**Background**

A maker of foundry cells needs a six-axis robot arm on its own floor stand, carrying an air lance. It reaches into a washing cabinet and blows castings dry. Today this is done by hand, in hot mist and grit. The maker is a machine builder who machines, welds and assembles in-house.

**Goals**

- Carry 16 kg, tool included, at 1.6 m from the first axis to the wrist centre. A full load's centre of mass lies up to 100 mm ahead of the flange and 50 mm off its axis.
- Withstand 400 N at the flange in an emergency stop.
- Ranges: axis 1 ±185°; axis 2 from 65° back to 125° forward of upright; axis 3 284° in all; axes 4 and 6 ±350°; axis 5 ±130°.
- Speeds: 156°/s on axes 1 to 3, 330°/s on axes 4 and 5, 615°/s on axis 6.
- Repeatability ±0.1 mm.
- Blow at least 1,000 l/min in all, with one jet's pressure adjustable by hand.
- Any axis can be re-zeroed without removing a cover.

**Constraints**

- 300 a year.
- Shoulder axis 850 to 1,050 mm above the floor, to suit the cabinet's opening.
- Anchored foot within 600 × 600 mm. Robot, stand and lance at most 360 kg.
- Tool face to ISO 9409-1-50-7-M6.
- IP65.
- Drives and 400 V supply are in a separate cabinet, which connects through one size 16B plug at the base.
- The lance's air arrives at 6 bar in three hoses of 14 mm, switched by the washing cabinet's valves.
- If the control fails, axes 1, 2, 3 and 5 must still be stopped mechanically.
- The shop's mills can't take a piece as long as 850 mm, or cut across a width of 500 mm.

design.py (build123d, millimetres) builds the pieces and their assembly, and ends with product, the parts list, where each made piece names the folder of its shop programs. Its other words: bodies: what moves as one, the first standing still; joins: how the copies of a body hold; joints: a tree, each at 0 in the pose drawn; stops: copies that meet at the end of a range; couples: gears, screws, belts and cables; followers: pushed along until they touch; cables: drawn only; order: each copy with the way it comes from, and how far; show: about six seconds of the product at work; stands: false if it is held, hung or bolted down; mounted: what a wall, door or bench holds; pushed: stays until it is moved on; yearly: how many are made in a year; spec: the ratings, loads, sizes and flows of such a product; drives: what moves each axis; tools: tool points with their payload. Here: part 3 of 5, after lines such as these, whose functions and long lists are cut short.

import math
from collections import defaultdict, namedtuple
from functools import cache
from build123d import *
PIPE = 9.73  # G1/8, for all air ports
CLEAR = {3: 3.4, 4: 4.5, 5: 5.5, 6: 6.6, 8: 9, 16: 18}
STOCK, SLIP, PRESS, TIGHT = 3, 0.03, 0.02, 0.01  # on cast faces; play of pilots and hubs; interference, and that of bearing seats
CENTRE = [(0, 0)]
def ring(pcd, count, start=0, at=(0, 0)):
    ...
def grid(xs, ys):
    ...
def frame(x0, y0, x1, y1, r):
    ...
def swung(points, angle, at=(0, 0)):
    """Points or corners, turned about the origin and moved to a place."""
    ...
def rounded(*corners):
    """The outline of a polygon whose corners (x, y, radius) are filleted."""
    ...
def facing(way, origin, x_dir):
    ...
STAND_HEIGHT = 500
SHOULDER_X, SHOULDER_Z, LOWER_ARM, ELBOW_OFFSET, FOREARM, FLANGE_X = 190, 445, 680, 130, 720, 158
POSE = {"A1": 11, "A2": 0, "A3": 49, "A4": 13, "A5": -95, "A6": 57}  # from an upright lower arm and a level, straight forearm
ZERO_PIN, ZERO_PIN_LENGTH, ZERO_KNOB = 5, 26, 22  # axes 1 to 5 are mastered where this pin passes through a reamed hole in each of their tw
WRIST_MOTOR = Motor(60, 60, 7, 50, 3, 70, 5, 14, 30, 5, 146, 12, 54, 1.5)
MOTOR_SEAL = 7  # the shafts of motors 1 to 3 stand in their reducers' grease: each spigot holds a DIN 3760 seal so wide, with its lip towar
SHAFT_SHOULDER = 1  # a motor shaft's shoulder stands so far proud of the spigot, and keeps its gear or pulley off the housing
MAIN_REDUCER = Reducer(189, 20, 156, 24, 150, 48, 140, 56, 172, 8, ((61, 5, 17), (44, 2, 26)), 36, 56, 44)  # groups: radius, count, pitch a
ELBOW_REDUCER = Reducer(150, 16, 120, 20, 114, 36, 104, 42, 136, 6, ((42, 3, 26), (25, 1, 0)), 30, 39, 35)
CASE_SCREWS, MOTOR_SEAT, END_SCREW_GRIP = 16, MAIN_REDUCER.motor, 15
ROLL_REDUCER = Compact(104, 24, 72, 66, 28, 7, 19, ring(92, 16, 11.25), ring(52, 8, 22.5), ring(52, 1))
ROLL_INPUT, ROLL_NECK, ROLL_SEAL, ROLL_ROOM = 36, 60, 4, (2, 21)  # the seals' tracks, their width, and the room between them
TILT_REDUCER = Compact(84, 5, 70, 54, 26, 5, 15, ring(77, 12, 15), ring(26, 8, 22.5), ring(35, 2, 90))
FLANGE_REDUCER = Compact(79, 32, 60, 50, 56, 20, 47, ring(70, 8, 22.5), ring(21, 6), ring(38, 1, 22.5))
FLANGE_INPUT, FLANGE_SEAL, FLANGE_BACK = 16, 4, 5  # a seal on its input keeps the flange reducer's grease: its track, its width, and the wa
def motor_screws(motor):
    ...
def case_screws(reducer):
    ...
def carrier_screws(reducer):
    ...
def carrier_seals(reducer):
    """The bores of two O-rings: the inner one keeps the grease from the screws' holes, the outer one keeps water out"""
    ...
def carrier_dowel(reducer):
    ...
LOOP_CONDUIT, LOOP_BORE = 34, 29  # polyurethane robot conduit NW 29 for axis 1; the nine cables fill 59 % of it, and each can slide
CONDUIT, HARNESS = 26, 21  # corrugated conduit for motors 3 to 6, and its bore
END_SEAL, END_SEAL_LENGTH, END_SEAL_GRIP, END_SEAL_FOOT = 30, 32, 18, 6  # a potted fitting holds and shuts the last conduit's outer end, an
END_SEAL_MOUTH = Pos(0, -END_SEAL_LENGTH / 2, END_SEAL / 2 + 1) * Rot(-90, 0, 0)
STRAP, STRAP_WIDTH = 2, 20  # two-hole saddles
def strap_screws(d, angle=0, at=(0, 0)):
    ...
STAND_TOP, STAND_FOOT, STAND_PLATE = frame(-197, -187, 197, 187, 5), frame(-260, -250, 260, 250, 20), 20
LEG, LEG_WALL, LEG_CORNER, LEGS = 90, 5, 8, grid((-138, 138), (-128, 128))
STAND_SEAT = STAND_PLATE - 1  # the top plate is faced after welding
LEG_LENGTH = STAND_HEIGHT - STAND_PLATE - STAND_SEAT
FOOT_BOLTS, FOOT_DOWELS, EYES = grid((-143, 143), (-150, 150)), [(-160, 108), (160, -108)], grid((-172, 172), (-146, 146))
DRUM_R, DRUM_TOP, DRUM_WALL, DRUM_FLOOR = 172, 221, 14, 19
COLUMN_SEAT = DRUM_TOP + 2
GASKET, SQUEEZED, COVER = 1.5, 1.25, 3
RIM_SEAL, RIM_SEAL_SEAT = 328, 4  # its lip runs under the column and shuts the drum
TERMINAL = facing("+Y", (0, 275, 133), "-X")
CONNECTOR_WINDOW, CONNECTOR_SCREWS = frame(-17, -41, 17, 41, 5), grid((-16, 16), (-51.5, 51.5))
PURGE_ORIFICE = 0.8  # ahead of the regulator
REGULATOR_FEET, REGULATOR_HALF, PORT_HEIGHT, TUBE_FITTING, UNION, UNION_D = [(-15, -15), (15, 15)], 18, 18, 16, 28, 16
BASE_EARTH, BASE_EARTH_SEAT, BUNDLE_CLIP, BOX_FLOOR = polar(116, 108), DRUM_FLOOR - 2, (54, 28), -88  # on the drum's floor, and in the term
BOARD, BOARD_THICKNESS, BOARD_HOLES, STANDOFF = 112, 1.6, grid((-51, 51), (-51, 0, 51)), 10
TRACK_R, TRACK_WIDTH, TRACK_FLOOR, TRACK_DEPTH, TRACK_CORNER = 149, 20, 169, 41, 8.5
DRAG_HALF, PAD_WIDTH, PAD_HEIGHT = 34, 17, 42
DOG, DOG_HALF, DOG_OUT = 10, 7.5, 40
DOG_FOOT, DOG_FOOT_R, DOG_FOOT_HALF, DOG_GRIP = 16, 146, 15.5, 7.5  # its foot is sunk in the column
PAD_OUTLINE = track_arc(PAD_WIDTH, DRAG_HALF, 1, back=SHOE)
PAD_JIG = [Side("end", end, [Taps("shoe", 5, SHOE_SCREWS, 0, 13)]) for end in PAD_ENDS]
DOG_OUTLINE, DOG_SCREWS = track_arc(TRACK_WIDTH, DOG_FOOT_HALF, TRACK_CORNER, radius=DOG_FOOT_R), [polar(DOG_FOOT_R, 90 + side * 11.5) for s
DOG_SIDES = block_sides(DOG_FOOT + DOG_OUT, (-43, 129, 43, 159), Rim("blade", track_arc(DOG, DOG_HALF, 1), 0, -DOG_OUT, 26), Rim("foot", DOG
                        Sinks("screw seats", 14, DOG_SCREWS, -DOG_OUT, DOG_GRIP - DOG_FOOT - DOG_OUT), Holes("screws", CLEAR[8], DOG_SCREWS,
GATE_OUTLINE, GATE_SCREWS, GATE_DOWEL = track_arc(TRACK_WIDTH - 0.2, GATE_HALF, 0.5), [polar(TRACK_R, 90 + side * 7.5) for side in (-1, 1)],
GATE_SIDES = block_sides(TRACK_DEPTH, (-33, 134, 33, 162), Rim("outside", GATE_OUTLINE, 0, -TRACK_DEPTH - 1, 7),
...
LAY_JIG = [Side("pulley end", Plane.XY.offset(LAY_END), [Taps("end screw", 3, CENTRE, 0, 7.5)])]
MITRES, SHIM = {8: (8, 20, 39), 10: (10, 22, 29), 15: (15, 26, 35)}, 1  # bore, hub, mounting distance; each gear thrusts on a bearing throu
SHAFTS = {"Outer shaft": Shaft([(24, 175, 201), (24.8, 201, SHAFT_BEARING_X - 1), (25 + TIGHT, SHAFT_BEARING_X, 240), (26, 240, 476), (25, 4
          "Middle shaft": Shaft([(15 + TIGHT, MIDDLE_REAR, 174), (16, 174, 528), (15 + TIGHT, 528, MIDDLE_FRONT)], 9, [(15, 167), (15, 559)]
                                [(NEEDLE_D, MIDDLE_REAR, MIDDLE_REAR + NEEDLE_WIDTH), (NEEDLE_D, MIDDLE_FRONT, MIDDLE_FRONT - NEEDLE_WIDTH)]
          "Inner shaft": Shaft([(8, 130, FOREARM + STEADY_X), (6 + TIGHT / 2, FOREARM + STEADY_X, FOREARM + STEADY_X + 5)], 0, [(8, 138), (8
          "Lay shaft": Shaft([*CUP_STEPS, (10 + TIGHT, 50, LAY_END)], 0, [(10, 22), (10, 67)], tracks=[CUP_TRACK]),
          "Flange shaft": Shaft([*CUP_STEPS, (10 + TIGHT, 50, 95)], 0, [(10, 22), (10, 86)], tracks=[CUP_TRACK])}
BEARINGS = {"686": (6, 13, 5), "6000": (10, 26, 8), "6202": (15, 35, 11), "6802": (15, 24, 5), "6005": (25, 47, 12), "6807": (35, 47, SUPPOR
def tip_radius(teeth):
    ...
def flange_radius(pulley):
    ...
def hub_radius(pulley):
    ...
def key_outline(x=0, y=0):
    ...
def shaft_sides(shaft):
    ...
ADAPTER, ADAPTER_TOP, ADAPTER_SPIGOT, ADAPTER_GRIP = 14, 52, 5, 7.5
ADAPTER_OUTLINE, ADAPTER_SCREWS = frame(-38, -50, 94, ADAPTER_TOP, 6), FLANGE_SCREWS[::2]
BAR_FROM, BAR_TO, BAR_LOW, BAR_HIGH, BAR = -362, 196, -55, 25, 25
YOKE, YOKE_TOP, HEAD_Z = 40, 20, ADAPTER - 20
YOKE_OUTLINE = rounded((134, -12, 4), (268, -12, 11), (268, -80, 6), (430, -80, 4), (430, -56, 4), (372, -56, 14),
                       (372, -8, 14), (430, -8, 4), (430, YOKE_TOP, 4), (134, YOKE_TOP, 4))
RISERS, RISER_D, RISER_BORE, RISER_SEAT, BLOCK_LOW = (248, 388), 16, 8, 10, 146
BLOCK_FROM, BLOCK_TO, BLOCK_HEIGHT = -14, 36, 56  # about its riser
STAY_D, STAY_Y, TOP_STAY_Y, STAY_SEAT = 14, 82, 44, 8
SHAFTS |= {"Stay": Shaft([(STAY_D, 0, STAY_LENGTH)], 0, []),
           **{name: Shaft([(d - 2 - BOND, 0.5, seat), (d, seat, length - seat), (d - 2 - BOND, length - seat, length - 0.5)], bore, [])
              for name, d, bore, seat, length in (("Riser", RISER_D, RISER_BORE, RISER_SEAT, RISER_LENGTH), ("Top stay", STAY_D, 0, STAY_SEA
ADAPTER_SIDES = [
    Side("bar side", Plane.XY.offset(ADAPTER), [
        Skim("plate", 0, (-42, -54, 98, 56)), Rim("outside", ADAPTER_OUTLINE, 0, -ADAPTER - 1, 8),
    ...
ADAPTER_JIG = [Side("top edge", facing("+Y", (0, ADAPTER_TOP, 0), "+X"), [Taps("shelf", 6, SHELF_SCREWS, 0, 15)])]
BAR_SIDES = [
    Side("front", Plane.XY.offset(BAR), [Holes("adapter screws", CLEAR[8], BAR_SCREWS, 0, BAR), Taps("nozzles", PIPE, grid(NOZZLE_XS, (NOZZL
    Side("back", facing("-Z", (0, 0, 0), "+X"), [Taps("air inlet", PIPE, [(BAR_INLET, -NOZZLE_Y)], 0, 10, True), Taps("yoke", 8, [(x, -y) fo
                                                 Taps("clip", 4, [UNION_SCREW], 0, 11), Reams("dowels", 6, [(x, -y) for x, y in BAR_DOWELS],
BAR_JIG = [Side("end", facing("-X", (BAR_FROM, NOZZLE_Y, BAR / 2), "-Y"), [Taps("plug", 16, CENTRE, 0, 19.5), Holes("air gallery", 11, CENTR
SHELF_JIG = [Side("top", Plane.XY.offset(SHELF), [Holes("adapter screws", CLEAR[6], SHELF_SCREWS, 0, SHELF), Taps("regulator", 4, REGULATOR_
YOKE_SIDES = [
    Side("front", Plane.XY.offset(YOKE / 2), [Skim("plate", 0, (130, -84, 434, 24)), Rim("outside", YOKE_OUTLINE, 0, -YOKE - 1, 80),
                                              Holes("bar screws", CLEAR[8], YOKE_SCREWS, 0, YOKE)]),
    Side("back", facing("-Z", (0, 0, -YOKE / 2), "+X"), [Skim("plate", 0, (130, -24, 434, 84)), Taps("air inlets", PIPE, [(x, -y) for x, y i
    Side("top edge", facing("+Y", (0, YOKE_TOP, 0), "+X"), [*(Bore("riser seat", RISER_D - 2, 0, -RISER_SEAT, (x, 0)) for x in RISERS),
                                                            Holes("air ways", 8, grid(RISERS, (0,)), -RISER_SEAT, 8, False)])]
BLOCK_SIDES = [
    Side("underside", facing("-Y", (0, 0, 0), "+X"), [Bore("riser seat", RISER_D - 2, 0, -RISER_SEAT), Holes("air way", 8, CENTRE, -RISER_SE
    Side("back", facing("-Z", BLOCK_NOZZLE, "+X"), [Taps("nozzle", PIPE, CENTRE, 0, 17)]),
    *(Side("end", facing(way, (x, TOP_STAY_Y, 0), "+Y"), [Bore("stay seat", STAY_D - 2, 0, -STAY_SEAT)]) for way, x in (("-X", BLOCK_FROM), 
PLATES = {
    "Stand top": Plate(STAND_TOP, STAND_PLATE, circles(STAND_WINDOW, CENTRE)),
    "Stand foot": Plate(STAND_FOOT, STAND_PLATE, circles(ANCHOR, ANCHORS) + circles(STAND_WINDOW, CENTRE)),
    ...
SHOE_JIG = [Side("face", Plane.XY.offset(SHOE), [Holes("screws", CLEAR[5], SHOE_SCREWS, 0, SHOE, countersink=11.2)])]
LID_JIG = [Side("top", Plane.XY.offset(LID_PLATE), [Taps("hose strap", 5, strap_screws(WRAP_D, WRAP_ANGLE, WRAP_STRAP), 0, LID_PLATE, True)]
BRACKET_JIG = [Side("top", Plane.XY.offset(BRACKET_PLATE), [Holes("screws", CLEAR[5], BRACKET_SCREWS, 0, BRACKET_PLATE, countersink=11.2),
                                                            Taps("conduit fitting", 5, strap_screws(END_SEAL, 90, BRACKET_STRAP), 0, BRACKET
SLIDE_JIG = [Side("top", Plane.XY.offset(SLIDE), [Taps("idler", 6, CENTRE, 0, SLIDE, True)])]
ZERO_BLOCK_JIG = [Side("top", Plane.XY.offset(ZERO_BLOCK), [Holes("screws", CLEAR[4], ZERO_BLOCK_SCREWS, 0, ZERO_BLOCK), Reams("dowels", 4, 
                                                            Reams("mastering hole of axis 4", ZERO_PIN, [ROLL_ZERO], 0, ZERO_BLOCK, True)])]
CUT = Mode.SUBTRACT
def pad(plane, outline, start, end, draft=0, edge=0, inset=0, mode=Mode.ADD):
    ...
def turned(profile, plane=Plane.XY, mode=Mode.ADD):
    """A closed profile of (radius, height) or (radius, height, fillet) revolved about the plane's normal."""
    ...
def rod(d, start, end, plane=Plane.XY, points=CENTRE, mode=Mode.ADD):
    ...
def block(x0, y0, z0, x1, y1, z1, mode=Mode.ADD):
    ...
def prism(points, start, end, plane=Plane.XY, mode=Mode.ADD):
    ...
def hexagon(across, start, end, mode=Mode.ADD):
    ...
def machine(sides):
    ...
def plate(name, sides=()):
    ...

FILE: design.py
def make_zero_plate():
    return plate("Zero plate")


def make_arm_cover():
    return plate("Arm cover")


def make_belt_cover():
    return plate("Belt cover", LID_JIG)


def make_loop_shelf():
    return plate("Loop shelf")


def make_stop_shoe():
    return plate("Stop shoe", SHOE_JIG)


def make_conduit_bracket():
    return plate("Conduit bracket", BRACKET_JIG)


def make_idler_slide():
    return plate("Idler slide", SLIDE_JIG)


def make_zero_block():
    return plate("Zero block", ZERO_BLOCK_JIG)


def make_belt_gasket():
    return plate("Belt gasket")

def make_hose_guide():
    return plate("Hose guide", CLAMP_JIG)


def make_regulator_shelf():
    return plate("Regulator shelf", SHELF_JIG)


def folded(sheet):
    with BuildPart() as p:
        prism(sheet.corners, sheet.z, sheet.z + SHEET)
        for k, flap in sheet.flaps.items():
            a, b = (Vector(*corner, sheet.z + SHEET * flap.up) for corner in sheet.corners[k:k + 2])
            along, drop = (b - a).normalized(), Vector(0, 0, 1 if flap.up else -1)
            out = along.cross(Vector(0, 0, 1))
            with BuildSketch(Plane(a + drop * BEND, out, out.cross(drop))):
                Circle(BEND + SHEET)
                Circle(BEND, mode=CUT)
                Rectangle(10, 10, align=(Align.MIN, Align.MAX), mode=Mode.INTERSECT)
                with Locations((BEND, 0)):
                    Rectangle(SHEET, flap.depth, align=Align.MIN)
            extrude(amount=(b - a).length, dir=along)
            for u, v, d in flap.holes:
                rod(d, 0, 10, Plane(a + along * u + drop * (BEND + v), z_dir=out), mode=CUT)
    return p.part


def make_motor_cover_lid():
    return folded(COVER_LID)


def make_motor_hood():
    return folded(HOOD)


def make_elbow_motor_cover():
    return folded(CASING)


def make_motor_cover():
    low, high, radius = COVER_SWEEP
    with BuildPart() as p:
        pad(Plane.XY, COVER_PLAN, COVER_LOW, COVER_TOP)
        pad(Plane.XY, COVER_PLAN, COVER_LOW, COVER_TOP, inset=SHEET, mode=CUT)
        with BuildSketch(Plane.XZ):
            with BuildLine():
                RadiusArc(low, high, -radius)
                Polyline(high, (COVER_FRONT, 600), (120, 600), (120, 300), (low[0], 300), low)
            make_face()
            with Locations(HOOD_SCREWS):
                Circle(3)
        extrude(amount=100, both=True, mode=CUT)
    return p.part


def make_stand_leg():
    with BuildPart() as p:
        with BuildSketch():
            RectangleRounded(LEG, LEG, LEG_CORNER)
            RectangleRounded(LEG - 2 * LEG_WALL, LEG - 2 * LEG_WALL, LEG_CORNER - LEG_WALL, mode=CUT)
        extrude(amount=LEG_LENGTH)
    return p.part


def make_junction_box():
    with BuildPart() as p:
        with BuildSketch():
            RectangleRounded(BOX_LENGTH, BOX_WIDTH, BOX_CORNER)
            RectangleRounded(BOX_LENGTH - 2 * BOX_WALL, BOX_WIDTH - 2 * BOX_WALL, BOX_CORNER - BOX_WALL, mode=CUT)
        extrude(amount=2 * BOX_HEIGHT)
        split(bisect_by=Plane(Pos(0, 0, BOX_HEIGHT) * Rot(0, -BOX_SLOPE, 0)), keep=Keep.BOTTOM)
        machine(BOX_JIG)
    return p.part


def make_resolver_board():
    with BuildPart() as p:
        with BuildSketch():
            Rectangle(BOARD, BOARD)
            with Locations(BOARD_HOLES):
                Circle(1.6, mode=CUT)
        extrude(amount=BOARD_THICKNESS)
    return p.part


# ================================================================ turned and milled pieces
def shaft_profile(shaft):
    """Radius and height along a shaft's outside, with a lead-in at both ends."""
    points = [(d / 2, z) for d, start, end in shaft.steps for z in sorted({start, end})]
    (r0, z0), (r1, z1) = points[0], points[-1]
    return [(r0 - 0.5, z0), (r0, z0 + 0.5), *points[1:-1], (r1, z1 - 0.5), (r1 - 0.5, z1)]


def shaft(name, sides=()):
    size = SHAFTS[name]
    outside = shaft_profile(size)
    with BuildPart() as p:
        turned([(size.bore / 2, outside[0][1]), *outside, (size.bore / 2, outside[-1][1])])
        for seat in size.seats:
            rod(*seat, mode=CUT)
        machine([*shaft_sides(size), *sides])
    return p.part


def make_outer_shaft():
    return shaft("Outer shaft")


def make_middle_shaft():
    return shaft("Middle shaft")


def make_inner_shaft():
    return shaft("Inner shaft")


def make_lay_shaft():
    return shaft("Lay shaft", LAY_JIG)


def make_flange_shaft():
    return shaft("Flange shaft")


def make_stop_pad():
    with BuildPart() as p:
        pad(Plane.XY, PAD_OUTLINE, 0, PAD_HEIGHT)
        machine(PAD_JIG)
    return p.part


def make_stop_dog():
    with BuildPart() as p:
        pad(Plane.XY, DOG_OUTLINE, 0, DOG_FOOT + DOG_OUT)
        machine(DOG_SIDES)
    return p.part


def make_stop_gate():
    with BuildPart() as p:
        pad(Plane.XY, GATE_OUTLINE, 0, TRACK_DEPTH)
        machine(GATE_SIDES)
    return p.part


CUP_R, CUP_BORE = (CUP_D - PRESS) / 2, (BEARINGS["6000"][1] - TIGHT) / 2
CUP_OUTSIDE = [(CUP_R - 0.5, CUP_FOOT), (CUP_R, CUP_FOOT + 0.5), (CUP_R, CHEEK_Z), (CUP_FLANGE / 2, CHEEK_Z), (CUP_FLANGE / 2, CUP_TOP)]
CUP_INSIDE = [(CUP_BORE + 0.5, CUP_FOOT), (CUP_BORE, CUP_FOOT + 0.5), (CUP_BORE, CUP_TOP - 2), (CUP_BORE - 2, CUP_TOP - 2), (CUP_BORE - 2, CUP_TOP)]


def make_bearing_cup():
    with BuildPart() as p:
        turned(CUP_OUTSIDE + CUP_INSIDE[::-1])
        machine(CUP_SIDES)
    return p.part


FLANGE_OUTSIDE = [(FLANGE_D / 2 - 0.5, 0), (FLANGE_D / 2, -0.5), (FLANGE_D / 2, -FLANGE_LENGTH)]


def make_tool_flange():
    with BuildPart() as p:
        turned([(0, 0), *FLANGE_OUTSIDE, (0, -FLANGE_LENGTH)])
        machine(FLANGE_SIDES + FLANGE_JIG)
    return p.part


def make_motor_spacer():
    with BuildPart() as p:
        pad(Plane.XY, SPACER_OUTLINE, -SPACER, SPACER_SPIGOT)
        machine(SPACER_SIDES + SPACER_JIG)
    return p.part


def make_cover_post():
    with BuildPart() as p:
        hexagon(POST, 0, POST_LENGTH)
        machine(POST_JIG)
    return p.part


def make_tool_adapter():
    with BuildPart() as p:
        pad(Plane.XY, ADAPTER_OUTLINE, -ADAPTER_SPIGOT, ADAPTER)
        machine(ADAPTER_SIDES + ADAPTER_JIG)
    return p.part


def make_tool_bar():
    with BuildPart() as p:
        block(BAR_FROM, BAR_LOW, 0, BAR_TO, BAR_HIGH, BAR)
        machine(BAR_JIG + BAR_SIDES)
    return p.part


def make_nozzle_yoke():
    with BuildPart() as p:
        pad(Plane.XY, YOKE_OUTLINE, -YOKE / 2, YOKE / 2)
        machine(YOKE_SIDES)
    return p.part


def make_nozzle_block():
    with BuildPart() as p:
        block(BLOCK_FROM, 0, -YOKE / 2, BLOCK_TO, BLOCK_HEIGHT, YOKE / 2)
        machine(BLOCK_SIDES)
    return p.part


def make_riser():
    return shaft("Riser")


def make_stay():
    return shaft("Stay")


def make_top_stay():
    return shaft("Top stay")


# ================================================================ bought drives; z is the way the shaft points
def key_top(bore, key=SHAFT_KEY):
    return bore / 2 + 0.4 * key  # DIN 6885


def keyway(bore, start, end, key=SHAFT_KEY):
    block(0, -key / 2, start, key_top(bore, key) + 0.2, key / 2, end, CUT)


def octagon(across, diagonal):
    half, flat = across / 2, diagonal / math.sqrt(2) - across / 2
    return [(half, -flat), (half, flat), (flat, half), (-flat, half), (-half, flat), (-half, -flat), (-flat, -half), (flat, -half)]


def motor_rooms(motor):
    """Where winding, brake and resolver begin and end."""
    return [(-round(a * motor.length), -round(b * motor.length)) for a, b in ((0.12, 0.6), (0.68, 0.8), (0.86, 0.94))]


def motor_sockets(motor):
    return [Pos(side * (motor.plug / 2 + 3), motor.body / 2 + motor.plug / 2 + 3, -round(0.8 * motor.length)) for side in (-1, 1)]


def motor_bearings(motor):
    """Bore, outside and width of the rotor's two ball bearings, and where each stands."""
    bore, width = motor.shaft + 3, round(0.055 * motor.length)
    return (bore, 2 * bore + 2, width), (-4 - width, motor_rooms(motor)[0][1] - 1.5 - width)


def make_motor_bearing(motor):
    (bore, d, width), _ = motor_bearings(motor)
    with BuildPart() as p:
        add(make_sleeve(bore + 0.02, d, 0, width))
        for z in (0, width - 0.5):  # the shields stand back
            add(make_sleeve(bore + 6, d - 6, z, z + 0.5), mode=CUT)
    return p.part


def seal_groove(d, z, way, cord=2):
    """For an O-ring of bore d, squeezed by a fifth."""
    inner, outer, floor = d / 2 - 0.1 * cord, d / 2 + 1.25 * cord, z + way * 0.8 * cord
    turned([(inner, z), (outer, z), (outer, floor), (inner, floor)], mode=CUT)


def make_stator(motor):
    winding, brake, resolver = motor_rooms(motor)
    diagonal = motor.pcd - 1.7 * motor.screw - 2
    with BuildPart() as p:
        prism(octagon(motor.square, motor.pcd + 2.2 * motor.screw), -motor.flange, 0)
        prism(octagon(motor.body, diagonal), -motor.length, -motor.flange)
        turned([(0, 0), (motor.spigot / 2 - 0.01, 0), (motor.spigot / 2 - 0.01, motor.pilot - 0.5), (motor.spigot / 2 - 0.5, motor.pilot), (0, motor.pilot)])
        for z in (winding[1] - 4, brake[1] - 4):  # joints of the housing
            turned([(motor.body / 2 - 1, z), (motor.body, z), (motor.body, z - 1.5), (motor.body / 2 - 1, z - 1.5)], mode=CUT)
        for at in motor_sockets(motor):
            x, y, z = at.position
            block(x - motor.plug / 2 - 1, motor.body / 2 - 6, z - motor.plug - 2, x + motor.plug / 2 + 1, y + motor.plug / 2 + 1, z)
            rod(motor.plug, 0, 9, Plane(at))
        rod(CLEAR[motor.screw], -motor.flange, 0, points=motor_screws(motor), mode=CUT)
        rod(motor.shaft + 3.1, resolver[1] - 2, motor.pilot, mode=CUT)
        for share, (a, b) in zip((0.56, 0.76, 0.5), (winding, brake, resolver)):
            rod(round(share * motor.body), a, b, mode=CUT)
        (_, d, width), places = motor_bearings(motor)
        for z in places:
            rod(d, z, z + width, mode=CUT)
        seal_groove(motor.seal, 0, -1, motor.cord)
        if motor.shaft_seal:
            rod(motor.shaft_seal, motor.pilot - MOTOR_SEAL, motor.pilot, mode=CUT)
    return p.part


def make_motor_seal(motor):
    return make_lip_seal(motor.shaft + 3, motor.shaft_seal, MOTOR_SEAL)


def make_rotor(motor):
    winding, brake, resolver = motor_rooms(motor)
    with BuildPart() as p:
        rod(motor.shaft + 3, resolver[1], motor.pilot + SHAFT_SHOULDER)
        turned([(0, 0), (motor.shaft / 2, 0), (motor.shaft / 2, motor.shaft_length - 0.5), (motor.shaft / 2 - 0.5, motor.shaft_length), (0, motor.shaft_length)])
        block(0, -motor.key / 2, motor.pilot + 2, key_top(motor.shaft, motor.key), motor.key / 2, motor.shaft_length - 2)  # DIN 6885 key, h9 in JS9: it bears on its flanks
        rod(round(0.56 * motor.body) - 1.5, winding[0] - 0.2, winding[1] + 0.2)  # magnets
        rod(round(0.7 * motor.body), brake[0] - 0.5, brake[0] - 3.7)  # brake disc
        rod(6, motor.shaft_length - 18, motor.shaft_length, mode=CUT)  # tapped centre, DIN 332
    return p.part


def make_sleeve(bore, d, start, end):
    with BuildPart() as p:
        with BuildSketch(Plane.XY.offset(start)):
            Circle(d / 2)
            Circle(bore / 2, mode=CUT)
        extrude(amount=end - start)
    return p.part


def make_brake(motor):
    a, b = motor_rooms(motor)[1]
    return make_sleeve(motor.shaft + 8, round(0.76 * motor.body), b, a - 4)


def make_resolver(motor):
    a, b = motor_rooms(motor)[2]
    return make_sleeve(motor.shaft + 4, round(0.5 * motor.body), b, a)


def make_plug(d):
    with BuildPart() as p:
        turned([(d / 2, 0), (d / 2 + 2, 0), (d / 2 + 2, 12), (d / 2 + 0.5, 13), (d / 2 + 0.5, 1.6 * d), (0.35 * d, 2 * d), (0, 2 * d), (0, 10), (d / 2, 10)])
    return p.part


def main_bearings(reducer):
    """Bore, outside and width of the two angular-contact bearings, and where each stands."""
    return (reducer.out - 18, reducer.out + 4, 10), (2 - reducer.back, reducer.face - 31)


def make_case(reducer):
    (bore, d, width), places = main_bearings(reducer)
    pilot, nose, inside = reducer.pilot / 2 - 0.01, reducer.nose / 2, reducer.out / 2 + 0.3
    with BuildPart() as p:
        turned([(inside, -reducer.back), (pilot - 1, -reducer.back), (pilot, 1 - reducer.back), (pilot, 0), (reducer.d / 2, 0, 1), (reducer.d / 2, reducer.flange, 1.5),
                (nose, reducer.flange), (nose, reducer.nose_length), (inside, reducer.nose_length)])
        for z in places:
            rod(d, z, z + width, mode=CUT)
        rod(reducer.out + 6, reducer.nose_length - 7, reducer.nose_length, mode=CUT)
        rod(CLEAR[reducer.screw], 0, reducer.flange, points=case_screws(reducer), mode=CUT)
        seal_groove(reducer.pilot + 1, 0, 1)
    return p.part


def make_carrier(reducer):
    (bore, d, width), places = main_bearings(reducer)
    r, inside = reducer.out / 2 - 0.01, reducer.gear / 2 + 0.05
    with BuildPart() as p:
        turned([(inside, -reducer.back), (r, -reducer.back), (r, reducer.face - 0.5), (r - 0.5, reducer.face), (inside, reducer.face)])
        for z in places:
            turned([(bore / 2, z), (d, z), (d, z + width), (bore / 2, z + width)], mode=CUT)
            turned([(bore / 2 + 3, z - 0.5), (d, z - 0.5), (d, z + width + 0.5), (bore / 2 + 3, z + width + 0.5)], mode=CUT)
        rod(8, reducer.face - 18, reducer.face, points=carrier_screws(reducer), mode=CUT)
        rod(8, reducer.face - 10, reducer.face, points=carrier_dowel(reducer), mode=CUT)
        for seal in carrier_seals(reducer):
            seal_groove(seal, reducer.face, -1)
    return p.part


def make_input_gear(reducer, motor):
    start, end = motor.pilot + SHAFT_SHOULDER - reducer.motor, motor.shaft_length + 1 - reducer.motor
    with BuildPart() as p:
        rod(reducer.gear, start, reducer.face - 8)
        rod(motor.shaft + 0.02, start, end, mode=CUT)
        rod(CLEAR[6], end, reducer.face, mode=CUT)
        rod(11, end - 1 + END_SCREW_GRIP, reducer.face, mode=CUT)
        keyway(motor.shaft, start, end, motor.key)
    return p.part


def make_lip_seal(bore, d, width):
    with BuildPart() as p:
        turned([(d / 2, 0), (d / 2, width), (bore / 2 + 0.6, width), (bore / 2 - 0.4, 2), (bore / 2 + 0.9, 1), (bore / 2 + 1.4, width - 1.5), (d / 2 - 1, width - 1.5), (d / 2 - 1, 0)])
    return p.part


def make_rim_seal():
    r, lip = RIM_SEAL / 2, RIM_SEAL_SEAT + COLUMN_SEAT - DRUM_TOP + 0.7
    with BuildPart() as p:
        turned([(r - 4, 0), (r, 0), (r, 4), (r - 2.6, lip), (r - 4, lip - 1), (r - 2, 3.4), (r - 4, 2.6)])
    return p.part


def raceway(size):
    turned([(size.out / 2 - 2, size.rollers), (size.out / 2 + 6, size.rollers), (size.out / 2 + 6, size.rollers + 8), (size.out / 2 - 2, size.rollers + 8)], mode=CUT)


def make_crossed_rollers(size):
    """The reducer's output bearing. It comes preloaded, with no end play."""
    return make_sleeve(size.out - 3.95, size.out + 12, size.rollers, size.rollers + 8)


def make_roll_case():
    size = ROLL_REDUCER
    with BuildPart() as p:
        turned([(size.out / 2 + 0.05, -4), (size.pilot / 2 - 0.01, -4), (size.pilot / 2 - 0.01, 0), (size.d / 2, 0, 0.6), (size.d / 2, size.flange, 0.6), (size.out / 2 + 0.05, size.flange)])
        raceway(size)
        rod(size.out + 6, size.seal, size.seal + 5, mode=CUT)
        rod(5, 0, 13, points=size.case_screws, mode=CUT)
        seal_groove(size.pilot + 2, 0, 1)
    return p.part


def make_roll_carrier():
    size, inside, (rear, front) = ROLL_REDUCER, ROLL_INPUT / 2 + 0.05, ROLL_ROOM
    with BuildPart() as p:
        turned([(inside, -2), (ROLL_NECK / 2, -2), (ROLL_NECK / 2, rear + 0.5), (size.out / 2 - 0.01, rear + 0.5), (size.out / 2 - 0.01, size.face),
                (15.5, size.face), (15.5, size.face - 2), (inside, size.face - 2)])
        for z in (rear - ROLL_SEAL, front):
            rod(ROLL_INPUT + 6, z, z + ROLL_SEAL, mode=CUT)
        rod(CLEAR[5], -2, size.face, points=size.out_screws, mode=CUT)
        rod(6, size.face - 7, size.face, points=size.dowels, mode=CUT)
        seal_groove(size.out - 6, size.face, -1, 1.5)
        raceway(size)
    return p.part


def make_roll_input():
    with BuildPart() as p:
        turned([(12.51, -24), (ROLL_INPUT / 2, -24), (ROLL_INPUT / 2, ROLL_REDUCER.face - 2.2), (9.5, ROLL_REDUCER.face - 2.2), (9.5, 7), (12.51, 7)])
        rod(4, 0, 20, Plane.YZ, [(0, -18)], CUT)
        keyway(25, -24, 7)
    return p.part


def make_tilt_case():
    size = TILT_REDUCER
    with BuildPart() as p:
        turned([(5.05, -size.flange), (size.d / 2, -size.flange), (size.d / 2, 0), (size.pilot / 2 - 0.01, 0), (size.pilot / 2 - 0.01, 20), (size.out / 2 + 0.05, 20), (size.out / 2 + 0.05, -1), (5.05, -1)])
        raceway(size)
        rod(size.out + 6, size.seal, size.seal + 5, mode=CUT)
        rod(CLEAR[3], -size.flange, 0, points=size.case_screws, mode=CUT)
        add(make_sleeve(size.pilot - 3.2, size.d, 1, 3.7), mode=CUT)  # for an O-ring
    return p.part


def make_compact_carrier(size, start, room, dowel_depth, o_ring=0):
    with BuildPart() as p:
        turned([(12.05, start), (size.out / 2 - 0.01, start), (size.out / 2 - 0.01, size.face), (0, size.face), (0, room), (12.05, room)])
        rod(5, size.face - 11, size.face, points=size.out_screws, mode=CUT)
        rod(6, size.face - dowel_depth, size.face, points=size.dowels, mode=CUT)
        if o_ring:
            seal_groove(o_ring, size.face, -1)
        raceway(size)
    return p.part


def make_tilt_input():
    with BuildPart() as p:
        rod(24, -0.8, 12.8)
        rod(10, -23, 0)
        block(0, -SHAFT_KEY / 2, -7 - KEY_LENGTH, key_top(10), SHAFT_KEY / 2, -7)
    return p.part


def make_flange_case():
    size, inside = FLANGE_REDUCER, FLANGE_INPUT / 2 + 0.05
    with BuildPart() as p:
        turned([(inside, -FLANGE_BACK), (size.pilot / 2 - 0.01, -FLANGE_BACK), (size.pilot / 2 - 0.01, 0), (size.d / 2, 0, 0.6), (size.d / 2, size.flange, 0.6), (31, size.flange),
                (31, size.face - 4), (size.out / 2 + 0.05, size.face - 4), (size.out / 2 + 0.05, 0), (inside, 0)])
        raceway(size)
        rod(size.out + 6, size.seal, size.seal + 5, mode=CUT)
        rod(FLANGE_INPUT + 6, -FLANGE_BACK, FLANGE_SEAL - FLANGE_BACK, mode=CUT)
        rod(CLEAR[4], 0, size.flange, points=size.case_screws, mode=CUT)
        seal_groove(size.pilot + 2, 0, 1, 1)
        prism(swung([(30.2, 0), (31.2, -0.6), (31.2, 0.6)], FLANGE_ZERO), size.face - 12, size.face, mode=CUT)  # zero notch
    return p.part


def make_flange_input():
    with BuildPart() as p:
        rod(24, 0.2, 39.8)
        rod(FLANGE_INPUT, -6, 1)
        rod(10.02, -6, 12, mode=CUT)
        keyway(10, -6, 12)
    return p.part


def make_mitre_gear(bore, hub, back):
    """Module 1.5, 20 teeth, with the apex of its cones at the origin."""
    cone, root2 = MITRE_MODULE * MITRE_TEETH / math.sqrt(2), math.sqrt(2)
    toe = 1 - MITRE_FACE / cone
    on_back_cone = lambda h, share=1: (share * (cone + h) / root2, share * (cone - h) / root2)
    involute = lambda r: math.tan(a := math.acos(min(cone * math.cos(math.radians(20)) / r, 1))) - a

    def flank(h, side, share):
        angle = (math.pi * MITRE_MODULE / 4 + 0.05) / cone + involute(cone + h) - involute(cone)
        x, z = on_back_cone((cone + h) * math.cos(angle) - cone, share)
        return x, side * share * (cone + h) * math.sin(angle), z

    def gap(share):
        left, right = ([flank(k * MITRE_MODULE, side, share) for k in (-1.25, 0, 1.2)] for side in (-1, 1))
        return Wire([Edge.make_three_point_arc(*left), Edge.make_line(left[2], right[2]), Edge.make_three_point_arc(*right[::-1]), Edge.make_line(right[0], left[0])])

    heel = on_back_cone(-1.7 * MITRE_MODULE)
    with BuildPart() as p:
        turned([(bore / 2 + 0.01, MITRE_TOE), (on_back_cone(0, toe)[0] * 2 - MITRE_TOE, MITRE_TOE), on_back_cone(MITRE_MODULE, toe), on_back_cone(MITRE_MODULE), heel,
                (hub / 2, heel[1]), (hub / 2, back - 1), (bore / 2 + 2.2, back - 1), (bore / 2 + 2.2, back), (bore / 2 + 0.01, back)])
        with PolarLocations(0, MITRE_TEETH):
            add(Solid.make_loft([gap(toe - 0.1), gap(1.1)], True), mode=CUT)
        rod(4, 0, hub, Plane.YZ, [(0, MITRE_SCREW)], CUT)
        keyway(bore, MITRE_TOE - 1, back)
    return p.part


def make_pulley(size):
    """The teeth stand on z = 0; the flange below them guides one edge of the belt."""
    tip, flange, hub, bore = tip_radius(size.teeth), flange_radius(size), hub_radius(size), size.bore / 2 + 0.01
    with BuildPart() as p:
        turned([(bore, 0.3 - size.hub), (bore + 0.3, -size.hub), (hub, -size.hub), (hub, -1), (flange, -1), (flange, 0), (tip, 0), (tip, size.width),
                (bore + 0.3, size.width), (bore, size.width - 0.3)])
        with PolarLocations(tip, size.teeth):
            pad(Plane.XY, TOOTH_GAP, 0, size.width, mode=CUT)
        keyway(size.bore, -size.hub, size.width, size.key)
        rod(size.screw, 0, hub, Plane.YZ, [(0, size.screw - size.hub)], CUT)
    return p.part


def belt_outline(size):
    """The face of a belt that lies on the pulleys' tips."""
    pulleys = sorted((x, 0, tip_radius(size.teeth)) for x in (0, size.centres))
    return pulleys + [(*size.idler, -IDLER_D / 2 - BELT_BACK)] if size.idler else pulleys


def make_belt(size):
    with BuildPart() as p:
        pad(Plane.XY, belt_outline(size), 0, size.width, inset=0.02 - BELT_BACK)
        pad(Plane.XY, belt_outline(size), 0, size.width, inset=-0.02, mode=CUT)
    return p.part


def make_idler_stud():
    with BuildPart() as p:
        turned([(0, -5.5), (3, -5.5), (3, 0), (6.5, 0), (6.5, 6.9), (4, 6.9), (4, 15.1), (6.5, 15.1), (6.5, 17), (0, 17)])
        hexagon(4, 13, 17, CUT)
    return p.part


def make_idler_roller():
    with BuildPart() as p:
        turned([(4.02, 7), (10, 7), (10, 6), (IDLER_D / 2, 6), (IDLER_D / 2, 6 + IDLER_WIDTH), (10, 6 + IDLER_WIDTH), (10, 15), (4.02, 15)])
    return p.part


def make_coupling():
    """From the face of motor 6. Its bellows are fitted 0.3 stretched: they keep the thrust bearing loaded, and take up the housings' growth."""
    with BuildPart() as p:
        turned([(7.01, 12), (14, 12), (14, 24), (12, 24), (12, 33), (14, 33), (14, 46), (4.01, 46), (4.01, 31), (7.01, 31)])
        keyway(WRIST_MOTOR.shaft, 12, 30, WRIST_MOTOR.key)
        keyway(8, 31, 46)
        rod(4, 0, 15, Plane.YZ, [(0, 19), (0, SPACER - 7)], CUT)
    return p.part


# ================================================================ standard parts
def make_inner_ring(bore, d, width):
    return make_sleeve(bore, bore + 0.32 * (d - bore), 0, width)


def make_outer_ring(bore, d, width):
    """With the balls and shields, which stand back from both faces."""
    balls, race = bore / 2 + 0.16 * (d - bore) + 0.04, d / 2 - 0.16 * (d - bore)
    with BuildPart() as p:
        turned([(balls, 0.3), (race, 0.3), (race, 0), (d / 2, 0), (d / 2, width), (race, width), (race, width - 0.3), (balls, width - 0.3)])
    return p.part


KEY = {3: 2.5, 4: 3, 5: 4, 6: 5, 8: 6, 10: 8, 16: 14}


def make_screw(d, length):
    head = {3: 5.5, 4: 7, 5: 8.5, 6: 10, 8: 13, 16: 24}[d] / 2
    with BuildPart() as p:
        turned([(0, -length), (d / 2 - 0.4, -length), (d / 2, 0.4 - length), (d / 2, 0), (head, 0), (head, 0.9 * d), (head - 0.1 * d, d), (0, d)])
        hexagon(KEY[d], 0.45 * d, d, CUT)
    return p.part


def make_button_screw(d, length):
    with BuildPart() as p:
        turned([(0, -length), (d / 2 - 0.4, -length), (d / 2, 0.4 - length), (d / 2, 0), (0.95 * d, 0), (0.95 * d, 0.1 * d), (0.8 * d, 0.3 * d), (0.4 * d, 0.55 * d), (0, 0.55 * d)])
        hexagon(0.6 * d, 0.15 * d, d, CUT)
    return p.part


def make_sunk_screw(d, length):
    with BuildPart() as p:
        turned([(0, -length), (d / 2 - 0.3, -length), (d / 2, 0.3 - length), (d / 2, -0.62 * d), (1.12 * d, 0), (0, 0)])
        hexagon(2 * d / 3, -0.4 * d, 0, CUT)
    return p.part


def make_set_screw(d, length):
    with BuildPart() as p:
        turned([(0, -length), (d / 2 - 0.4, -length), (d / 2, 0.4 - length), (d / 2, 0), (0, 0)])
        hexagon(d / 2, -0.4 * length, 0, CUT)
    return p.part


def make_stud(d, length):
    with BuildPart() as p:
        rod(d, -length, 0)
    return p.part


def make_dowel(d, length):
    with BuildPart() as p:
        turned([(0, 0), (d / 2 - 0.6, 0), (d / 2, 0.6), (d / 2, length - 0.6), (d / 2 - 0.6, length), (0, length)])
    return p.part


def make_diamond_pin(d, length):
    """Its lower half, p6, is pressed in. The head, g6, bears on two lands along y, and leaves play along x."""
    land, wide = d / 8, 0.4 * d
    with BuildPart() as p:
        prism([(wide, 0), (land, d / 2), (-land, d / 2), (-wide, 0), (-land, -d / 2), (land, -d / 2)], length / 2, length)
        add(make_dowel(d - 0.01, length), mode=Mode.INTERSECT)
        add(make_dowel(d + PRESS, length / 2))
    return p.part


def make_key():
    with BuildPart() as p:
        pad(Plane.XY, key_outline(), 0, SHAFT_KEY)
    return p.part


def make_o_ring(bore, cord):
    with BuildPart() as p:
        Torus((bore + cord) / 2, cord / 2)
    return p.part


def make_lifting_eye():
    with BuildPart() as p:
        turned([(0, -16), (5, -16), (5, 0), (12.5, 0), (12.5, 4), (7, 11), (0, 11)])
        with Locations((0, 0, 28)):
            Torus(17.5, 4.5, rotation=(0, 90, 0))
    return p.part


def make_buffer(size):
    with BuildPart() as p:
        turned([(0, -size.stud_length), (size.stud / 2, -size.stud_length), (size.stud / 2, 0), (size.d / 2, 0), (size.d / 2, size.length, size.edge), (0, size.length)])
    return p.part


def make_zero_pin():
    tip = -6 - ZERO_PIN_LENGTH
    with BuildPart() as p:
        turned([(0, tip), (ZERO_PIN / 2 - 0.6, tip), (ZERO_PIN / 2, tip + 2), (ZERO_PIN / 2, -6), (4, -6), (4, 0), (ZERO_KNOB / 2, 0), (ZERO_KNOB / 2, 34, 5), (0, 34)])
    return p.part


def make_grease_nipple():
    with BuildPart() as p:
        hexagon(11, 0, 6)
        turned([(0, -7), (4, -7), (4, 6), (2.3, 9), (3.3, 11, 1), (2, 14), (0, 14)])
    return p.part

def make_connector_socket():
    with BuildPart() as p:
        pad(Plane.XY, frame(-21.5, -57, 21.5, 57, 4), 0, 4)
        pad(Plane.XY, frame(-21, -46, 21, 46, 6), 4, 29)
        pad(Plane.XY, CONNECTOR_WINDOW, -12, 0, inset=1.5)
        rod(CLEAR[4], 0, 4, points=CONNECTOR_SCREWS, mode=CUT)
    return p.part


HOOD_GLANDS = [Pos(0, 26, 100) * Rot(-48, 0, 0), Pos(0, 40, 52) * Rot(-80, 0, 0)]


def make_connector_hood():
    with BuildPart() as p:
        pad(Plane.YZ, rounded((-46.5, 29, 2), (46.5, 29, 2), (46.5, 88, 14), (14, 116, 14), (-46.5, 112, 12)), 0, 21.5, 0, 1.5)
        mirror(about=Plane.YZ)
        for at, d in zip(HOOD_GLANDS, (30, 22)):
            rod(d, -5, 22, Plane(at))
    return p.part


def make_loop_holder():
    """From the column's underside; the conduit runs along y."""
    half = HOLDER_WIDTH / 2
    with BuildPart() as p:
        block(-12, -half, 0, 12, half, HOLDER_DROP)
        rod(LOOP_CONDUIT + 4, -half, half, Plane.XZ, [(0, HOLDER_DROP)])
        rod(LOOP_CONDUIT, -half, half, Plane.XZ, [(0, HOLDER_DROP)], CUT)
        rod(CLEAR[6], 0, HOLDER_GRIP, mode=CUT)
        rod(10.5, HOLDER_GRIP, 2 * HOLDER_DROP, mode=CUT)
    return p.part


def make_conduit_seal():
    """It stands on z = 0. The conduit comes in along y, and the harness leaves in its sleeve."""
    half, mouth = STRAP_WIDTH / 2, Plane(END_SEAL_MOUTH)
    with BuildPart() as p:
        pad(Plane.XY, frame(-END_SEAL / 2 - 17, -half, END_SEAL / 2 + 17, half, 4), 0, END_SEAL_FOOT)
        rod(END_SEAL, 0, END_SEAL_LENGTH, mouth)
        rod(CONDUIT, 0, END_SEAL_GRIP, mouth, mode=CUT)
        rod(HARNESS, 0, END_SEAL_LENGTH, mouth, mode=CUT)
        rod(CLEAR[5], 0, END_SEAL_FOOT, points=strap_screws(END_SEAL), mode=CUT)
    return p.part


def make_distributor():
    with BuildPart() as p:
        pad(Plane.XY, frame(-24, -22, 26, 22, 4), 0, 34, 0, 2)
        rod(CLEAR[5], 0, 34, points=DISTRIBUTOR_SCREWS, mode=CUT)
        rod(10, 8, 34, points=DISTRIBUTOR_SCREWS, mode=CUT)
    return p.part


def make_grommet(outline, wall, cable_d, cable_way=Plane.XY, lip=0.5):
    """It closes round its cable."""
    with BuildPart() as p:
        pad(Plane.XY, outline, -wall, 0)
        pad(Plane.XY, outline, 0, 1.5, inset=-2)
        pad(Plane.XY, outline, -wall - 1, -wall, inset=-lip)
        rod(cable_d, -30, 30, cable_way, mode=CUT)
    return p.part


def make_arm_grommet():
    return make_grommet(HARNESS_EXIT, ARM_COVER_SHEET, CONDUIT, EXIT_WAY, 1.5)


def clip_eye(d):
    return Pos(d / 2 + 9, 0, d / 2 + 2)


def make_cable_clip(d, screw=4):
    """From its screw; the cable runs along y."""
    eye, half = Plane(clip_eye(d) * Rot(90, 0, 0)), 1.5 * screw
    with BuildPart() as p:
        pad(Plane.XY, frame(-screw - 2, -half, eye.origin.X + 3, half, 3), 0, 2)
        rod(d + 3.8, -half, half, eye)
        rod(d, -half, half, eye, mode=CUT)
        rod(CLEAR[screw], 0, 2, mode=CUT)
    return p.part


def make_strap(d):
    """The cable runs along y, and lies on z = 0."""
    half = STRAP_WIDTH / 2
    with BuildPart() as p:
        pad(Plane.XY, frame(-d / 2 - 17, -half, d / 2 + 17, half, 4), 0, STRAP)
        for r, mode in ((d / 2 + STRAP, Mode.ADD), (d / 2, CUT)):
            pad(Plane.XZ, [(0, -d, r), (0, d / 2, r)], -half, half, mode=mode)
        split(bisect_by=Plane.XY)
        rod(CLEAR[5], 0, STRAP, points=strap_screws(d), mode=CUT)
    return p.part


def make_earth_lug():
    with BuildPart() as p:
        pad(Plane.XY, [(0, 0, 5), (10, 0, 2.5)], 0, 1)
        rod(4.6, 6, 14, Plane.YZ, [(0, 2.5)])
        rod(5.3, 0, 1, mode=CUT)
    return p.part


def make_cable_gland():
    with BuildPart() as p:
        hexagon(19, 0, 3.5)
        turned([(0, -8), (8, -8), (8, 0), (7.6, 0), (7.6, 5.5), (10.6, 5.5), (10.6, 19), (7.6, 25), (0, 25)])
        rod(10, -8, 25, mode=CUT)
    return p.part


def make_conduit_gland():
    with BuildPart() as p:
        rod(25, -10, 0)
        hexagon(32, 0, 6)
        rod(32, 6, 14)
        rod(HARNESS, -10, 14, mode=CUT)
    return p.part


def make_gland_nut(d, across):
    with BuildPart() as p:
        hexagon(across, 0, 5)
        rod(d, 0, 5, mode=CUT)
    return p.part


def make_conduit_saddle():
    with BuildPart() as p:
        pad(Plane.YZ, frame(-28, 0, 28, 2 * SADDLE_HEIGHT, 2), -13, 13)
        rod(CONDUIT + 1, -13, 13, Plane.YZ, [(0, SADDLE_HEIGHT)], CUT)
        rod(CLEAR[6], 0, 2 * SADDLE_HEIGHT, points=grid((0,), (-SADDLE_PITCH / 2, SADDLE_PITCH / 2)), mode=CUT)
    return p.part


def make_conduit_elbow():
    with BuildPart() as p:
        pad(Plane.XY, frame(-23, -28, 23, 28, 4), 0, 42, 0, 3)
        pad(Plane.XY, frame(-10.5, -18, 10.5, INLET_TOP, 8), 0, 34, mode=CUT)
        rod(HARNESS, 0, 28, INLET_PORT, mode=CUT)
        rod(CLEAR[5], 0, 42, points=INLET_SCREWS, mode=CUT)
        rod(9.5, 13, 42, points=INLET_SCREWS, mode=CUT)
    return p.part


def make_conduit_fitting():
    with BuildPart() as p:
        turned([(HARNESS / 2, 28), (20, 28), (20, 52, 2), (16, 58), (HARNESS / 2, 58)], INLET_PORT)
    return p.part


def make_nozzle():
    with BuildPart() as p:
        hexagon(17, 0, 7)
        turned([(0, -8), (PIPE / 2, -8), (PIPE / 2, 7), (7, 7), (7, 13), (3, 17), (2.5, 27), (0, 27)])
        rod(2, -8, 27, mode=CUT)
    return p.part


def make_fitting(across, length, bore):
    with BuildPart() as p:
        rod(PIPE, -8, 0)
        hexagon(across, 0, 6)
        rod(across - 1, 6, length)
        rod(bore, -8, length, mode=CUT)
    return p.part


def make_orifice_fitting():
    with BuildPart() as p:
        add(make_fitting(14, TUBE_FITTING, 5.5))
        add(make_sleeve(PURGE_ORIFICE, 6, -8, -6))
    return p.part


def make_elbow_fitting(tube):
    leg = facing("-X", (0, 0, PORT_HEIGHT), "+Y")
    with BuildPart() as p:
        rod(PIPE, -8, 0)
        hexagon(14, 0, 6)
        rod(13, 6, PORT_HEIGHT + 7)
        rod(tube + 4, 0, 20, leg)
        rod(5.5, -8, PORT_HEIGHT + 3, mode=CUT)
        rod(0.6 * tube, 0, 20, leg, mode=CUT)
    return p.part


def make_hose_union():
    with BuildPart() as p:
        turned([(2.75, 0), (UNION_D / 2, 0), (UNION_D / 2, 14), (6.5, 16), (6.5, UNION), (2.75, UNION)])
    return p.part


REGULATOR_PORTS = [facing(way, (x, 0, PORT_HEIGHT), "+Y") for way, x in (("-X", -REGULATOR_HALF), ("+X", REGULATOR_HALF))]  # in, out


def make_regulator():
    with BuildPart() as p:
        pad(Plane.XY, frame(-21, -21, 21, 21, 4), 0, 6)
        rod(33, 6, 42)
        block(-REGULATOR_HALF, -9, 6, REGULATOR_HALF, 9, PORT_HEIGHT + 10)
        rod(CLEAR[4], 0, 6, points=REGULATOR_FEET, mode=CUT)
        rod(20, 32, 42, mode=CUT)
        for port in REGULATOR_PORTS:
            rod(PIPE, -10, 0, port, mode=CUT)
    return p.part


def make_purge_regulator():
    """Its setting screw is sealed under the gauge."""
    with BuildPart() as p:
        add(make_regulator())
        turned([(0, 32), (10, 32), (10, 48), (14, 48, 2), (14, 62), (12, 62), (12, 60), (0, 60)])
    return p.part


def make_relief_valve():
    with BuildPart() as p:
        hexagon(14, 0, 7)
        turned([(2.5, 6), (2.5, -8), (PIPE / 2, -8), (PIPE / 2, 7), (6.5, 7), (6.5, 24, 2), (0, 24), (0, 6)])
    return p.part


def make_regulator_knob():
    with BuildPart() as p:
        rod(20, 34, 42)
        rod(24, 42, 62)
        turned([(0, -12), (15, -12, 3), (15, 22), (18, 22), (18, 58, 5), (0, 58)], Plane(Pos(8, 0, 72) * Rot(0, 100, 0)))
    return p.part


def make_cross_clamp():
    """The riser runs along y, the stay along x behind it."""
    with BuildPart() as p:
        pad(Plane.XY, frame(-14, -14, 14, 14, 6), -30, 14)
        rod(RISER_D + 0.1, -15, 15, Plane.XZ, mode=CUT)
        rod(STAY_D + 0.1, -15, 15, Plane.YZ, [(0, -17)], CUT)
        rod(6, 0, 14, mode=CUT)
        rod(6, -30, -17, mode=CUT)
    return p.part


FLIP, ALONG_X = Rot(180, 0, 0), Rot(0, 90, 0) * Rot(0, 0, 180)  # ALONG_X lays z along the forearm, with x up
BASE = Pos(0, 0, STAND_HEIGHT)
COLUMN = BASE * Rot(0, 0, POSE["A1"])
ARM = COLUMN * Pos(SHOULDER_X, 0, SHOULDER_Z) * Rot(0, POSE["A2"], 0)
ELBOW = ARM * Pos(0, 0, LOWER_ARM) * Rot(0, POSE["A3"], 0)
FORE = ELBOW * Pos(0, 0, ELBOW_OFFSET)
FORK = FORE * Pos(FOREARM, 0, 0) * Rot(POSE["A4"], 0, 0)
TILT = FORK * Rot(0, 0, POSE["A5"])
TOOL = TILT * Pos(FLANGE_X, 0, 0) * Rot(POSE["A6"], 0, 0) * Plane.YZ.location
BOX = COLUMN * Pos(BOX_X, 0, LUG_TOP)
SHAFT_LINE = FORE * Rot(POSE["A4"], 0, 0) * ALONG_X
HALF_TOOTH = Rot(0, 0, 180 / MITRE_TEETH)
SEATS = {"A1": COLUMN * TURN_SEAT.location, "A2": COLUMN * SHOULDER_SEAT.location, "A3": ELBOW * ELBOW_SEAT.location,
         "A4": FORE * ALONG_X * Pos(0, 0, TUBE_X + TUBE_LENGTH), "A5": FORK * Pos(0, 0, CHEEK_Z) * FLIP, "A6": TILT * ALONG_X * Pos(0, 0, NOSE_X)}
CARRIERS = {"A1": BASE * TURN_SEAT.location, "A2": ARM * Pos(0, SHOULDER_Y, 0) * Plane.XZ.location, "A3": ARM * Pos(0, 0, LOWER_ARM) * ELBOW_SEAT.location,
            "A4": SHAFT_LINE * Pos(0, 0, TUBE_X + TUBE_LENGTH), "A5": TILT * Pos(0, 0, CHEEK_Z) * FLIP, "A6": TOOL * Pos(0, 0, NOSE_X - FLANGE_X)}
MOTORS = {"A1": SEATS["A1"] * Pos(0, 0, -MOTOR_SEAT) * Rot(0, 0, 90), "A2": SEATS["A2"] * Pos(0, 0, -MOTOR_SEAT) * Rot(0, 0, 180),
          "A3": SEATS["A3"] * Pos(0, 0, -ELBOW_REDUCER.motor) * Rot(0, 0, -90),
          **{axis: FORE * Pos(GEARBOX_X - SPACER * (axis == "A6"), y, 0) * ALONG_X * Rot(0, 0, 90) for axis, y in WRIST_MOTORS.items()}}
KEY_UP = Rot(0, 0, -90)  # the wrist motors' keys face the belt cover
CARTRIDGES = {"lay shaft 5": FORK * Pos(APEX["A5"], 0, 0), "lay shaft 6": FORK * Pos(APEX["A6"], 0, 0) * FLIP,
              "cross shaft": FORK * FLIP, "flange shaft": TILT * ALONG_X}

# ================================================================ copies, bodies and the order of assembly
PLACES, BODIES, JOINS = defaultdict(list), defaultdict(list), []


def point(at, x=0, y=0, z=0):
    return [round(v, 4) for v in (at * Pos(x, y, z)).position]


def way(at, x=0, y=0, z=1):
    return [round(v, 7) for v in ((at * Pos(x, y, z)).position - at.position).normalized()]


def lift(at, z):
    return at * Pos(0, 0, z)


def copy(body, piece, at, *join):
    """Places a copy on a body; join: the copy that it is joined to, and how."""
    PLACES[piece].append(at)
    name = f"{piece}-{len(PLACES[piece])}"
    BODIES[body].append(name)
    if join:
        JOINS.append([name, *join])
    return name


def step(copies, at, travel):
    """The copies come in along the z of a place: from above it, or with a negative travel from below."""
    return {"put": copies, "from": way(at, z=travel), "travel": abs(travel)}


def put(body, piece, at, travel, *join):
    return step([copy(body, piece, at, *join)], at, travel)


def group(name, steps, at, travel):
    return [{"group": name, "steps": steps}, step(["@" + name], at, travel)]


def screws(body, size, at, points, kind="Screw", sunk=0):
    return step([copy(body, f"{kind} {size}", at * Pos(x, y)) for x, y in points], at, int(size.split("x")[1]) + sunk + 1)


def screws_from_side(body, size, at, points):
    """Each is laid in beside the tube, then run in."""
    return [{"put": [copy(body, f"Screw {size}", at * Pos(x, y))], "path": [[(int(size.split("x")[1]) + 1) * v for v in way(at)], [60 * v for v in way(at, x, y, 0)]]} for x, y in points]


def key(body, at, spindle, k):
    """Into a shaft's first or second keyseat."""
    d, z = SHAFTS[spindle.rpartition("-")[0]].keys[k]
    return put(body, "Parallel key", at * Pos(d / 2 - KEY_SEAT, 0, z) * Rot(0, 90, 0), 5, spindle, "press")


def set_screw(body, size, at, z, tip):
    """Lies along the x of its hub, with its tip on the key."""
    length = int(size.split("x")[1])
    return put(body, f"Set screw {size}", at * Pos(tip + length, 0, z) * Rot(0, 90, 0), 16)


def mitre_gear(body, bore, at, key_step, travel):
    return [put(body, f"Shim {bore}", lift(at, MITRES[bore][2]), travel), key_step, put(body, f"Mitre gear {bore}", at, travel), set_screw(body, "M4x4", at, MITRE_SCREW, key_top(bore))]


def pulley(body, name, at, travel, screw):
    size = PULLEYS[name]
    return [put(body, name, at, travel), set_screw(body, screw, at, size.screw - size.hub, key_top(size.bore, size.key))]


def o_ring(body, bore, at, travel, cord=2):
    """It lies on the face at the place."""
    return put(body, f"O-ring {bore}x{cord}", lift(at, math.copysign(0.4 * cord, travel)), travel)


def earth_point(body, at):
    """A screw of its own. The toothed washer lies under the lug, and bites into a machined face that is masked from the paint."""
    return [put(body, "Toothed washer", at, 10), put(body, "Earth lug", lift(at, 0.6), 10), screws(body, "M5x8", lift(at, 1.6), CENTRE)]


def diamond_pin(body, size, at, place, holder, centre=(0, 0)):
    """It clocks a piece about the pilot or dowel at the centre. Its lands stand across the line to there, so that their distance may scatter."""
    return copy(body, f"Diamond pin {size}", at * Pos(*place) * Rot(0, 0, math.degrees(math.atan2(place[1] - centre[1], place[0] - centre[0]))), holder, "press")


def pin_pair(body, size, at, places, holder):
    """A round dowel locates the piece, and a diamond pin clocks it."""
    return step([copy(body, f"Dowel {size}", at * Pos(*places[0]), holder, "press"), diamond_pin(body, size, at, places[1], holder, places[0])], at, 20)


def clocking_pins(body, size, at, places, travel, holder):
    """For a piece that has a pilot."""
    return step([diamond_pin(body, size, at, place, holder) for place in places], at, travel)


def bearing(size, at, turning, shaft_copy, fixed, seat_copy=None):
    """A ring floats if its shaft or seat is not named."""
    return [copy(body, f"Bearing {size} {race}", at, *([holder, "press"] if holder else [])) for body, race, holder in ((turning, "inner", shaft_copy), (fixed, "outer", seat_copy))]


def motor_unit(axis, kind, size, body):
    at = MOTORS[axis]
    return [*(copy(body, f"{kind} motor {part}", at) for part in ("stator", "brake", "resolver")), *(copy(body, f"{kind} motor bearing", lift(at, z)) for z in motor_bearings(size)[1]),
            copy(f"rotor {axis[1]}", f"{kind} motor rotor", at * KEY_UP if kind == "Wrist" else at),
            *([copy(body, f"{kind} motor seal", lift(at, size.pilot) * FLIP)] if size.shaft_seal else [])]


def motor_plugs(axis, size, body):
    return step([copy(body, f"Plug M{size.plug}", MOTORS[axis] * at) for at in motor_sockets(size)], MOTORS[axis], 10)


def main_motor(axis, kind, size, body, corners=4):
    """The reducer's input gear is keyed to the motor's shaft, held by an end screw, and goes in with the motor."""
    at, rotor, reducer = MOTORS[axis], f"rotor {axis[1]}", MAIN_REDUCER if kind == "Main" else ELBOW_REDUCER
    motor = [{"put": motor_unit(axis, kind, size, body)}, motor_plugs(axis, size, body), put(rotor, f"{kind} reducer input", lift(at, reducer.motor), 60),
             screws(rotor, "M6x30", lift(at, size.shaft_length + END_SCREW_GRIP), CENTRE)]
    return [o_ring(body, size.seal, at, -30), *group(f"motor {axis[1]}", motor, at, -350), screws(body, "M8x25", lift(at, -size.flange) * FLIP, motor_screws(size)[:corners])]


def main_reducer(axis, kind, size, case_body, carrier_body, screw):
    seat, out = SEATS[axis], CARRIERS[axis]
    carrier = copy(carrier_body, f"{kind} reducer carrier", out)
    unit = [copy(case_body, f"{kind} reducer case", seat), carrier, copy(case_body, f"{kind} reducer seal", lift(seat, size.nose_length - 7)),
            *(copy(body, f"{kind} reducer {race} race", lift(seat, z)) for z in main_bearings(size)[1] for body, race in ((case_body, "outer"), (carrier_body, "inner")))]
    return [o_ring(case_body, size.pilot + 1, seat, 30), step(unit, seat, 90), screws(case_body, screw, lift(seat, size.flange), case_screws(size), "Joint screw"),
            clocking_pins(carrier_body, "8x16", lift(out, size.face - 10), carrier_dowel(size), 20, carrier),
            *(put(carrier_body, f"O-ring {seal}x2", lift(out, size.face - 0.8), 20) for seal in carrier_seals(size))]


def compact_reducer(axis, kind, size, bodies, input_at):
    case_body, carrier_body, input_body = bodies
    return [copy(case_body, f"{kind} reducer case", SEATS[axis]), copy(carrier_body, f"{kind} reducer carrier", CARRIERS[axis]), copy(input_body, f"{kind} reducer input", input_at),
            copy(case_body, f"{kind} reducer crossed rollers", SEATS[axis]), copy(case_body, f"{kind} reducer seal", lift(SEATS[axis], size.seal))]


def roll_seals():
    """Their lips face the reducer's inside."""
    rear, front = ROLL_ROOM
    return [copy("forearm", "Roll reducer rear seal", lift(SEATS["A4"], rear) * FLIP),
            *(copy("fork", "Roll reducer input seal", at) for at in (lift(CARRIERS["A4"], rear) * FLIP, lift(CARRIERS["A4"], front)))]


def cartridge(body, housing, piece, turn):
    """A mitre gear on a short shaft, in a cup with two sealed bearings and a shaft seal, whose lip faces the gear."""
    at = CARTRIDGES[body]
    cup, spindle = copy(housing, "Bearing cup", at), copy(body, piece, at * turn)
    spindle_steps = [{"put": [spindle]}, step(bearing("6000", lift(at, CUP_TOP - 10), body, spindle, housing, cup), at, 60), step([cup], at, 70),
                     put(housing, "Cup seal", lift(at, CUP_FOOT + BEARINGS["6000"][2]), -40, cup, "press"), step(bearing("6000", lift(at, CUP_FOOT), body, spindle, housing, cup), at, -40),
                     *mitre_gear(body, 10, at * turn, key(body, at * turn, spindle, 0), -30), key(body, at * turn, spindle, 1)]
    return [o_ring(housing, CUP_D, lift(at, CHEEK_Z - 0.8 * CUP_CORD), 40, CUP_CORD), *group(body, spindle_steps, at, 90), screws(housing, "M4x12", lift(at, CUP_TOP), ring(CUP_PCD, 4, 45))]


def covered(body, name, at, screw, points, lid="cover"):
    top = lift(at, SQUEEZED + PLATES[f"{name} {lid}"].thickness)
    return [put(body, f"{name} gasket", at, 20), put(body, f"{name} {lid}", lift(at, SQUEEZED), 20), screws(body, screw, top, points, "Button screw")]


def strap(body, d, at, screw):
    return [put(body, f"Strap {d}", at, 20), screws(body, screw, lift(at, STRAP), strap_screws(d), "Button screw")]


def regulator(body, piece, at, inlet="Tube fitting"):
    return [put(body, piece, at, 20), screws(body, "M4x16", lift(at, 6), REGULATOR_FEET),
            *(put(body, fitting, at * port.location, 10) for fitting, port in zip((inlet, "Tube fitting"), REGULATOR_PORTS))]


EARTHS = {"base": BASE * Pos(*BASE_EARTH, BASE_EARTH_SEAT) * Rot(0, 0, 150), "column": BOX * Pos(*BOX_EARTH) * Rot(0, 0, -90),
          "lower arm": ARM * ARM_INSIDE.location * Pos(*ARM_EARTH, ARM_EARTH_SEAT) * Rot(0, 0, -90)}
LOOP_CLIP_PLACES = [BASE * Rot(0, 0, angle) * Pos(LOOP_CLIP_R, 0, DRUM_FLOOR) for angle in LOOP_CLIPS]
LOOP_HOLDER_PLACES = [COLUMN * Rot(0, 0, angle) * Pos(LOOP_HIGH_R, 0, COLUMN_SEAT) * FLIP for angle in LOOP_HOLDERS]
BUNDLE_CLIP_AT = BASE * TERMINAL.location * Pos(*BUNDLE_CLIP, BOX_FLOOR) * Rot(0, 0, 180)
STRAPS = {"arm": ARM * ARM_INSIDE.location * Pos(*ARM_STRAP, ARM_COVER_SHEET), "elbow": ELBOW * BRACKET.location * Pos(*BRACKET_STRAP, BRACKET_PLATE) * Rot(0, 0, -90),
          "wrap": ELBOW * LID.location * Pos(*WRAP_STRAP, SQUEEZED + LID_PLATE) * Rot(0, 0, WRAP_ANGLE)}
END_SEAL_AT = STRAPS["elbow"] * END_SEAL_MOUTH


# Dowels are m6 in H7 and are drawn at their nominal size
def stand_steps():
    floor = Location()
    steps = [{"put": [copy("base", "Stand foot", floor)]}]
    legs = [copy("base", "Stand leg", Pos(x, y, STAND_PLATE), "Stand foot-1", "weld") for x, y in LEGS]  # fillet welds all round
    JOINS.extend([leg, "Stand top-1", "weld"] for leg in legs)
    return [*steps, step(legs, floor, 30), put("base", "Stand top", lift(BASE, -STAND_SEAT), 30),
            pin_pair("base", "12x20", lift(BASE, -10), FOOT_DOWELS, "Stand top-1")]


def loop_clip(at):
    """It is lowered beside the ledge of the stop, and pushed along the drum to its place."""
    path = [[length * v for v in way(at, *toward)] for length, toward in ((50, (0, 0, 1)), (47, (-1, -3, 0)), (160, (0, 0, 1)))]
    return [{"put": [copy("base", f"Cable clip {LOOP_CONDUIT}", at)], "path": path}, screws("base", "M6x12", lift(at, 2), CENTRE)]
